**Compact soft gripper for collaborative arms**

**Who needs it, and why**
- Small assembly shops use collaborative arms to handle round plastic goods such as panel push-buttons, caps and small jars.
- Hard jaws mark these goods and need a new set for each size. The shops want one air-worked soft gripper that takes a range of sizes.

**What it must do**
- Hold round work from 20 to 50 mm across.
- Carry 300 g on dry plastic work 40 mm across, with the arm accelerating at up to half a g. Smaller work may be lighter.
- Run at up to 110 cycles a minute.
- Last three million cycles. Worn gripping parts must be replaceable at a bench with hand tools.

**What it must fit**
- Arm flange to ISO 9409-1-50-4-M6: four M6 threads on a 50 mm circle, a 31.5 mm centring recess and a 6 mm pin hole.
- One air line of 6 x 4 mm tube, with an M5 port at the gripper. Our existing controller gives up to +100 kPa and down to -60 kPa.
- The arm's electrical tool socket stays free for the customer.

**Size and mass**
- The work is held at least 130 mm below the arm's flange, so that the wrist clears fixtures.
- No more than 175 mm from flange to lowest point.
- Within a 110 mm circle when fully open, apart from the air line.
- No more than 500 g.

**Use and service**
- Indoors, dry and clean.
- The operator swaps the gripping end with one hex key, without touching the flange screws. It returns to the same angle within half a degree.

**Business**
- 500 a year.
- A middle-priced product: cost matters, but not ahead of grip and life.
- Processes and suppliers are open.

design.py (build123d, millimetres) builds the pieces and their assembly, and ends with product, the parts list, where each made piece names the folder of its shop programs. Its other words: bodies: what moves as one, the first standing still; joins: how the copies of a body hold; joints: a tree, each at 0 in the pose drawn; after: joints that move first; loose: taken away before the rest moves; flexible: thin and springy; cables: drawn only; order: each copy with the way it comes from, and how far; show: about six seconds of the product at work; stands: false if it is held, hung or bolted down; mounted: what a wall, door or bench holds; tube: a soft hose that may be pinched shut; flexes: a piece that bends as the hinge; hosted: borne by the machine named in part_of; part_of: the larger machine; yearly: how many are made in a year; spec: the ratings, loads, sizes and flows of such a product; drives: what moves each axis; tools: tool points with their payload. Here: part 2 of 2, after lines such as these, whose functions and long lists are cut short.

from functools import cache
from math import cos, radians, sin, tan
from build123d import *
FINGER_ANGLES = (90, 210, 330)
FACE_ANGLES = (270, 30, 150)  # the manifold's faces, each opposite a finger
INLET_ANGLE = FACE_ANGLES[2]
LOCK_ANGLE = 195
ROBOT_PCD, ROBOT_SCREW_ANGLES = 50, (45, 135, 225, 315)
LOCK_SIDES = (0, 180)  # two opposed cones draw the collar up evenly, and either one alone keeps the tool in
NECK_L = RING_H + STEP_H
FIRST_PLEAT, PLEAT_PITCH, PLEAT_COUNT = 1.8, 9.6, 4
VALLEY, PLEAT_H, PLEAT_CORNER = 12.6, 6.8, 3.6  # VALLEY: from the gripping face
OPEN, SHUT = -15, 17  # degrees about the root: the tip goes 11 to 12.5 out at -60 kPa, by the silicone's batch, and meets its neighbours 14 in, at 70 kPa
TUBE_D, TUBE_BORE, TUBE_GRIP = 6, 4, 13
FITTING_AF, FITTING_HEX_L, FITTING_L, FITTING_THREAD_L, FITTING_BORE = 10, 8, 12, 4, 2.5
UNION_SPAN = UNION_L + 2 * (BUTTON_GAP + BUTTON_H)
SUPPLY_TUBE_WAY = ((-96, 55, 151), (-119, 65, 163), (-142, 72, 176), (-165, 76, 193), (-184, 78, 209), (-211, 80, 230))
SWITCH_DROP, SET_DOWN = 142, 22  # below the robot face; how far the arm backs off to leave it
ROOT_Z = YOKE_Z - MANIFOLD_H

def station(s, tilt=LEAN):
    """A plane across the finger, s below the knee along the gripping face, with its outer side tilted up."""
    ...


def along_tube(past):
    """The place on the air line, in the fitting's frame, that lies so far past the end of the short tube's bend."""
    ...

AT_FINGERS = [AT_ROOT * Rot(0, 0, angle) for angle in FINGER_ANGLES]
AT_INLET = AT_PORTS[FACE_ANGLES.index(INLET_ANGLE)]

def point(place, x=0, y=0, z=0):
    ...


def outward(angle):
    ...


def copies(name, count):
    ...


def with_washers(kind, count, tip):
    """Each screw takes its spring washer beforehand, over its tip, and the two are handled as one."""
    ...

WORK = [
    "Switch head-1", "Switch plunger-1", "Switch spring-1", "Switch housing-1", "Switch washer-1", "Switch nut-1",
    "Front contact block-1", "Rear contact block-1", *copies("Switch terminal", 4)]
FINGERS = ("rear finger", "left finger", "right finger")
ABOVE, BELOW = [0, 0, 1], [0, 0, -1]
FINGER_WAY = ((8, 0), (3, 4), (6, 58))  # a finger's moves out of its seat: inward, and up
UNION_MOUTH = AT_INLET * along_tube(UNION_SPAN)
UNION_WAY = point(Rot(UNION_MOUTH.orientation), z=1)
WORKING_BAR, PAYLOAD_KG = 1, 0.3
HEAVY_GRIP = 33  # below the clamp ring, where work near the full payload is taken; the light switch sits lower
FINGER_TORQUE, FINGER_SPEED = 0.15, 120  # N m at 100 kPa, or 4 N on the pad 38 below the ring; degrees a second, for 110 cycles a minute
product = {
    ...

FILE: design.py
    # Each finger is its own actuator, but one air line feeds all three, so they cannot move singly as three drives could
    "drives": [
        {"joint": name, "by": ["Manifold-1", f"Finger-{k + 1}"], "rated": FINGER_TORQUE, "peak": FINGER_TORQUE, "speed": FINGER_SPEED}
        for k, name in enumerate(FINGERS)],
    "tools": [{"on": "Finger-1", "at": [0, 0, ROOT_Z - NECK_L - HEAVY_GRIP], "payload_kg": PAYLOAD_KG}],
    # Supply: one air line, -60 to +100 kPa, from the separate controller (24 V, 2 A; air at 0.5 to 0.7 MPa), whose valves drive all
    # three fingers together. Its way: supply tube, union, short tube, fitting, the three crossing airways, risers, root inserts, fingers.
    # A shut-off valve that closes without power and a pressure switch sit in the line beside the controller.
    # The head has no electric part.
    "cables": [{"d": TUBE_D, "finish": "clear", "through": [
        *[["head", point(UNION_MOUTH, z=-depth), UNION_WAY] for depth in (TUBE_GRIP, 0)], *[["head", list(p)] for p in SUPPLY_TUBE_WAY]]}],
    "order": [
        *with_washers("Clamp", 6, BELOW),
        *with_washers("Robot", 4, ABOVE),
        {"group": "hand", "steps": [
            {"put": ["Clamp ring-1"]},
            {"put": copies("Dowel", 2), "from": ABOVE, "travel": 10},
            # Each finger goes down through the ring's open middle and slides outward into its window, untouched on the way
            *[{"put": [f"Finger-{k + 1}"], "path": [point(Rot(0, 0, angle), -inward, 0, up) for inward, up in FINGER_WAY]}
              for k, angle in enumerate(FINGER_ANGLES)],
            {"put": copies("Root insert", 3), "from": ABOVE, "travel": 12},
            {"put": ["Manifold-1"], "from": ABOVE, "travel": 10},
            {"put": [f"@Clamp screw {k + 1}" for k in range(6)], "from": ABOVE, "travel": 35},
            {"put": ["Centre clamp-1"], "from": BELOW, "travel": 62},
            {"put": ["Centre screw-1"], "from": BELOW, "travel": 70},
            *[{"put": [f"Port plug-{k + 1}"], "from": outward(FACE_ANGLES[k]), "travel": 25} for k in range(2)],
            {"put": ["Fitting-1", "Release button-1"], "from": outward(INLET_ANGLE), "travel": 25}]},
        {"group": "yoke", "steps": [{"put": ["Yoke-1"]}, {"put": ["Foot dowel-1"], "from": ABOVE, "travel": 10}]},
        {"group": "tool half", "steps": [
            {"put": ["Stem-1"]},
            {"put": ["Clocking pin-1"], "from": ABOVE, "travel": 20},
            {"put": ["@yoke"], "from": BELOW, "travel": 10},
            {"put": copies("Foot screw", 4), "from": BELOW, "travel": 30},
            {"put": ["@hand"], "from": BELOW, "travel": 20},
            *[{"put": copies("Side screw", 6)[2 * k:2 * k + 2], "from": outward(angle), "travel": 25} for k, angle in enumerate(FACE_ANGLES)]]},
        {"put": ["Coupling-1"]},
        {"put": ["Robot pin-1", "Spigot-1"], "from": ABOVE, "travel": 12},
        {"put": ["Spigot screw-1"], "from": BELOW, "travel": 25},
        {"put": [f"@Robot screw {k + 1}" for k in range(4)], "from": BELOW, "travel": 28},
        {"put": ["@tool half"], "from": BELOW, "travel": 22},
        *[{"put": [f"Lock screw-{k + 1}"], "from": outward(LOCK_ANGLE + side), "travel": 20} for k, side in enumerate(LOCK_SIDES)],
        {"put": ["Short tube-1"], "from": outward(INLET_ANGLE), "travel": 15},
        {"put": ["Union-1"], "from": UNION_WAY, "travel": 15},
        {"put": WORK, "from": BELOW, "travel": 25},  # the switch comes whole, and vacuum holds the fingers open for it
    ],
    "show": [
        {"move": dict.fromkeys(FINGERS, OPEN), "seconds": 0.8},  # vacuum lets the switch go
        {"move": {"set down": SET_DOWN}, "seconds": 1},
        {"move": dict.fromkeys(FINGERS, SHUT), "seconds": 1},  # pressure closes the empty fingers
        {"move": dict.fromkeys(FINGERS, OPEN), "seconds": 1},
        {"move": {"set down": 0}, "seconds": 1},
        {"move": dict.fromkeys(FINGERS, 0), "seconds": 1.2},  # pressure grips the switch again
    ],
    "spec": {
        "grams": 400,
        "mates": [["Coupling-1", f"PCD {ROBOT_PCD}"], ["Manifold-1", "M5"]],
        "loads": [{"in": finger, "bar": WORKING_BAR} for finger in copies("Finger", 3)],
        "flows": [
            {"of": "air", "bar": WORKING_BAR, "in": point(AT_INLET * along_tube(UNION_SPAN / 2)),
             "out": point(place * station(FIRST_PLEAT + (PLEAT_COUNT - 1) * PLEAT_PITCH).location, VALLEY / 2), "bore": FITTING_BORE}
            for place in AT_FINGERS],
    },
}
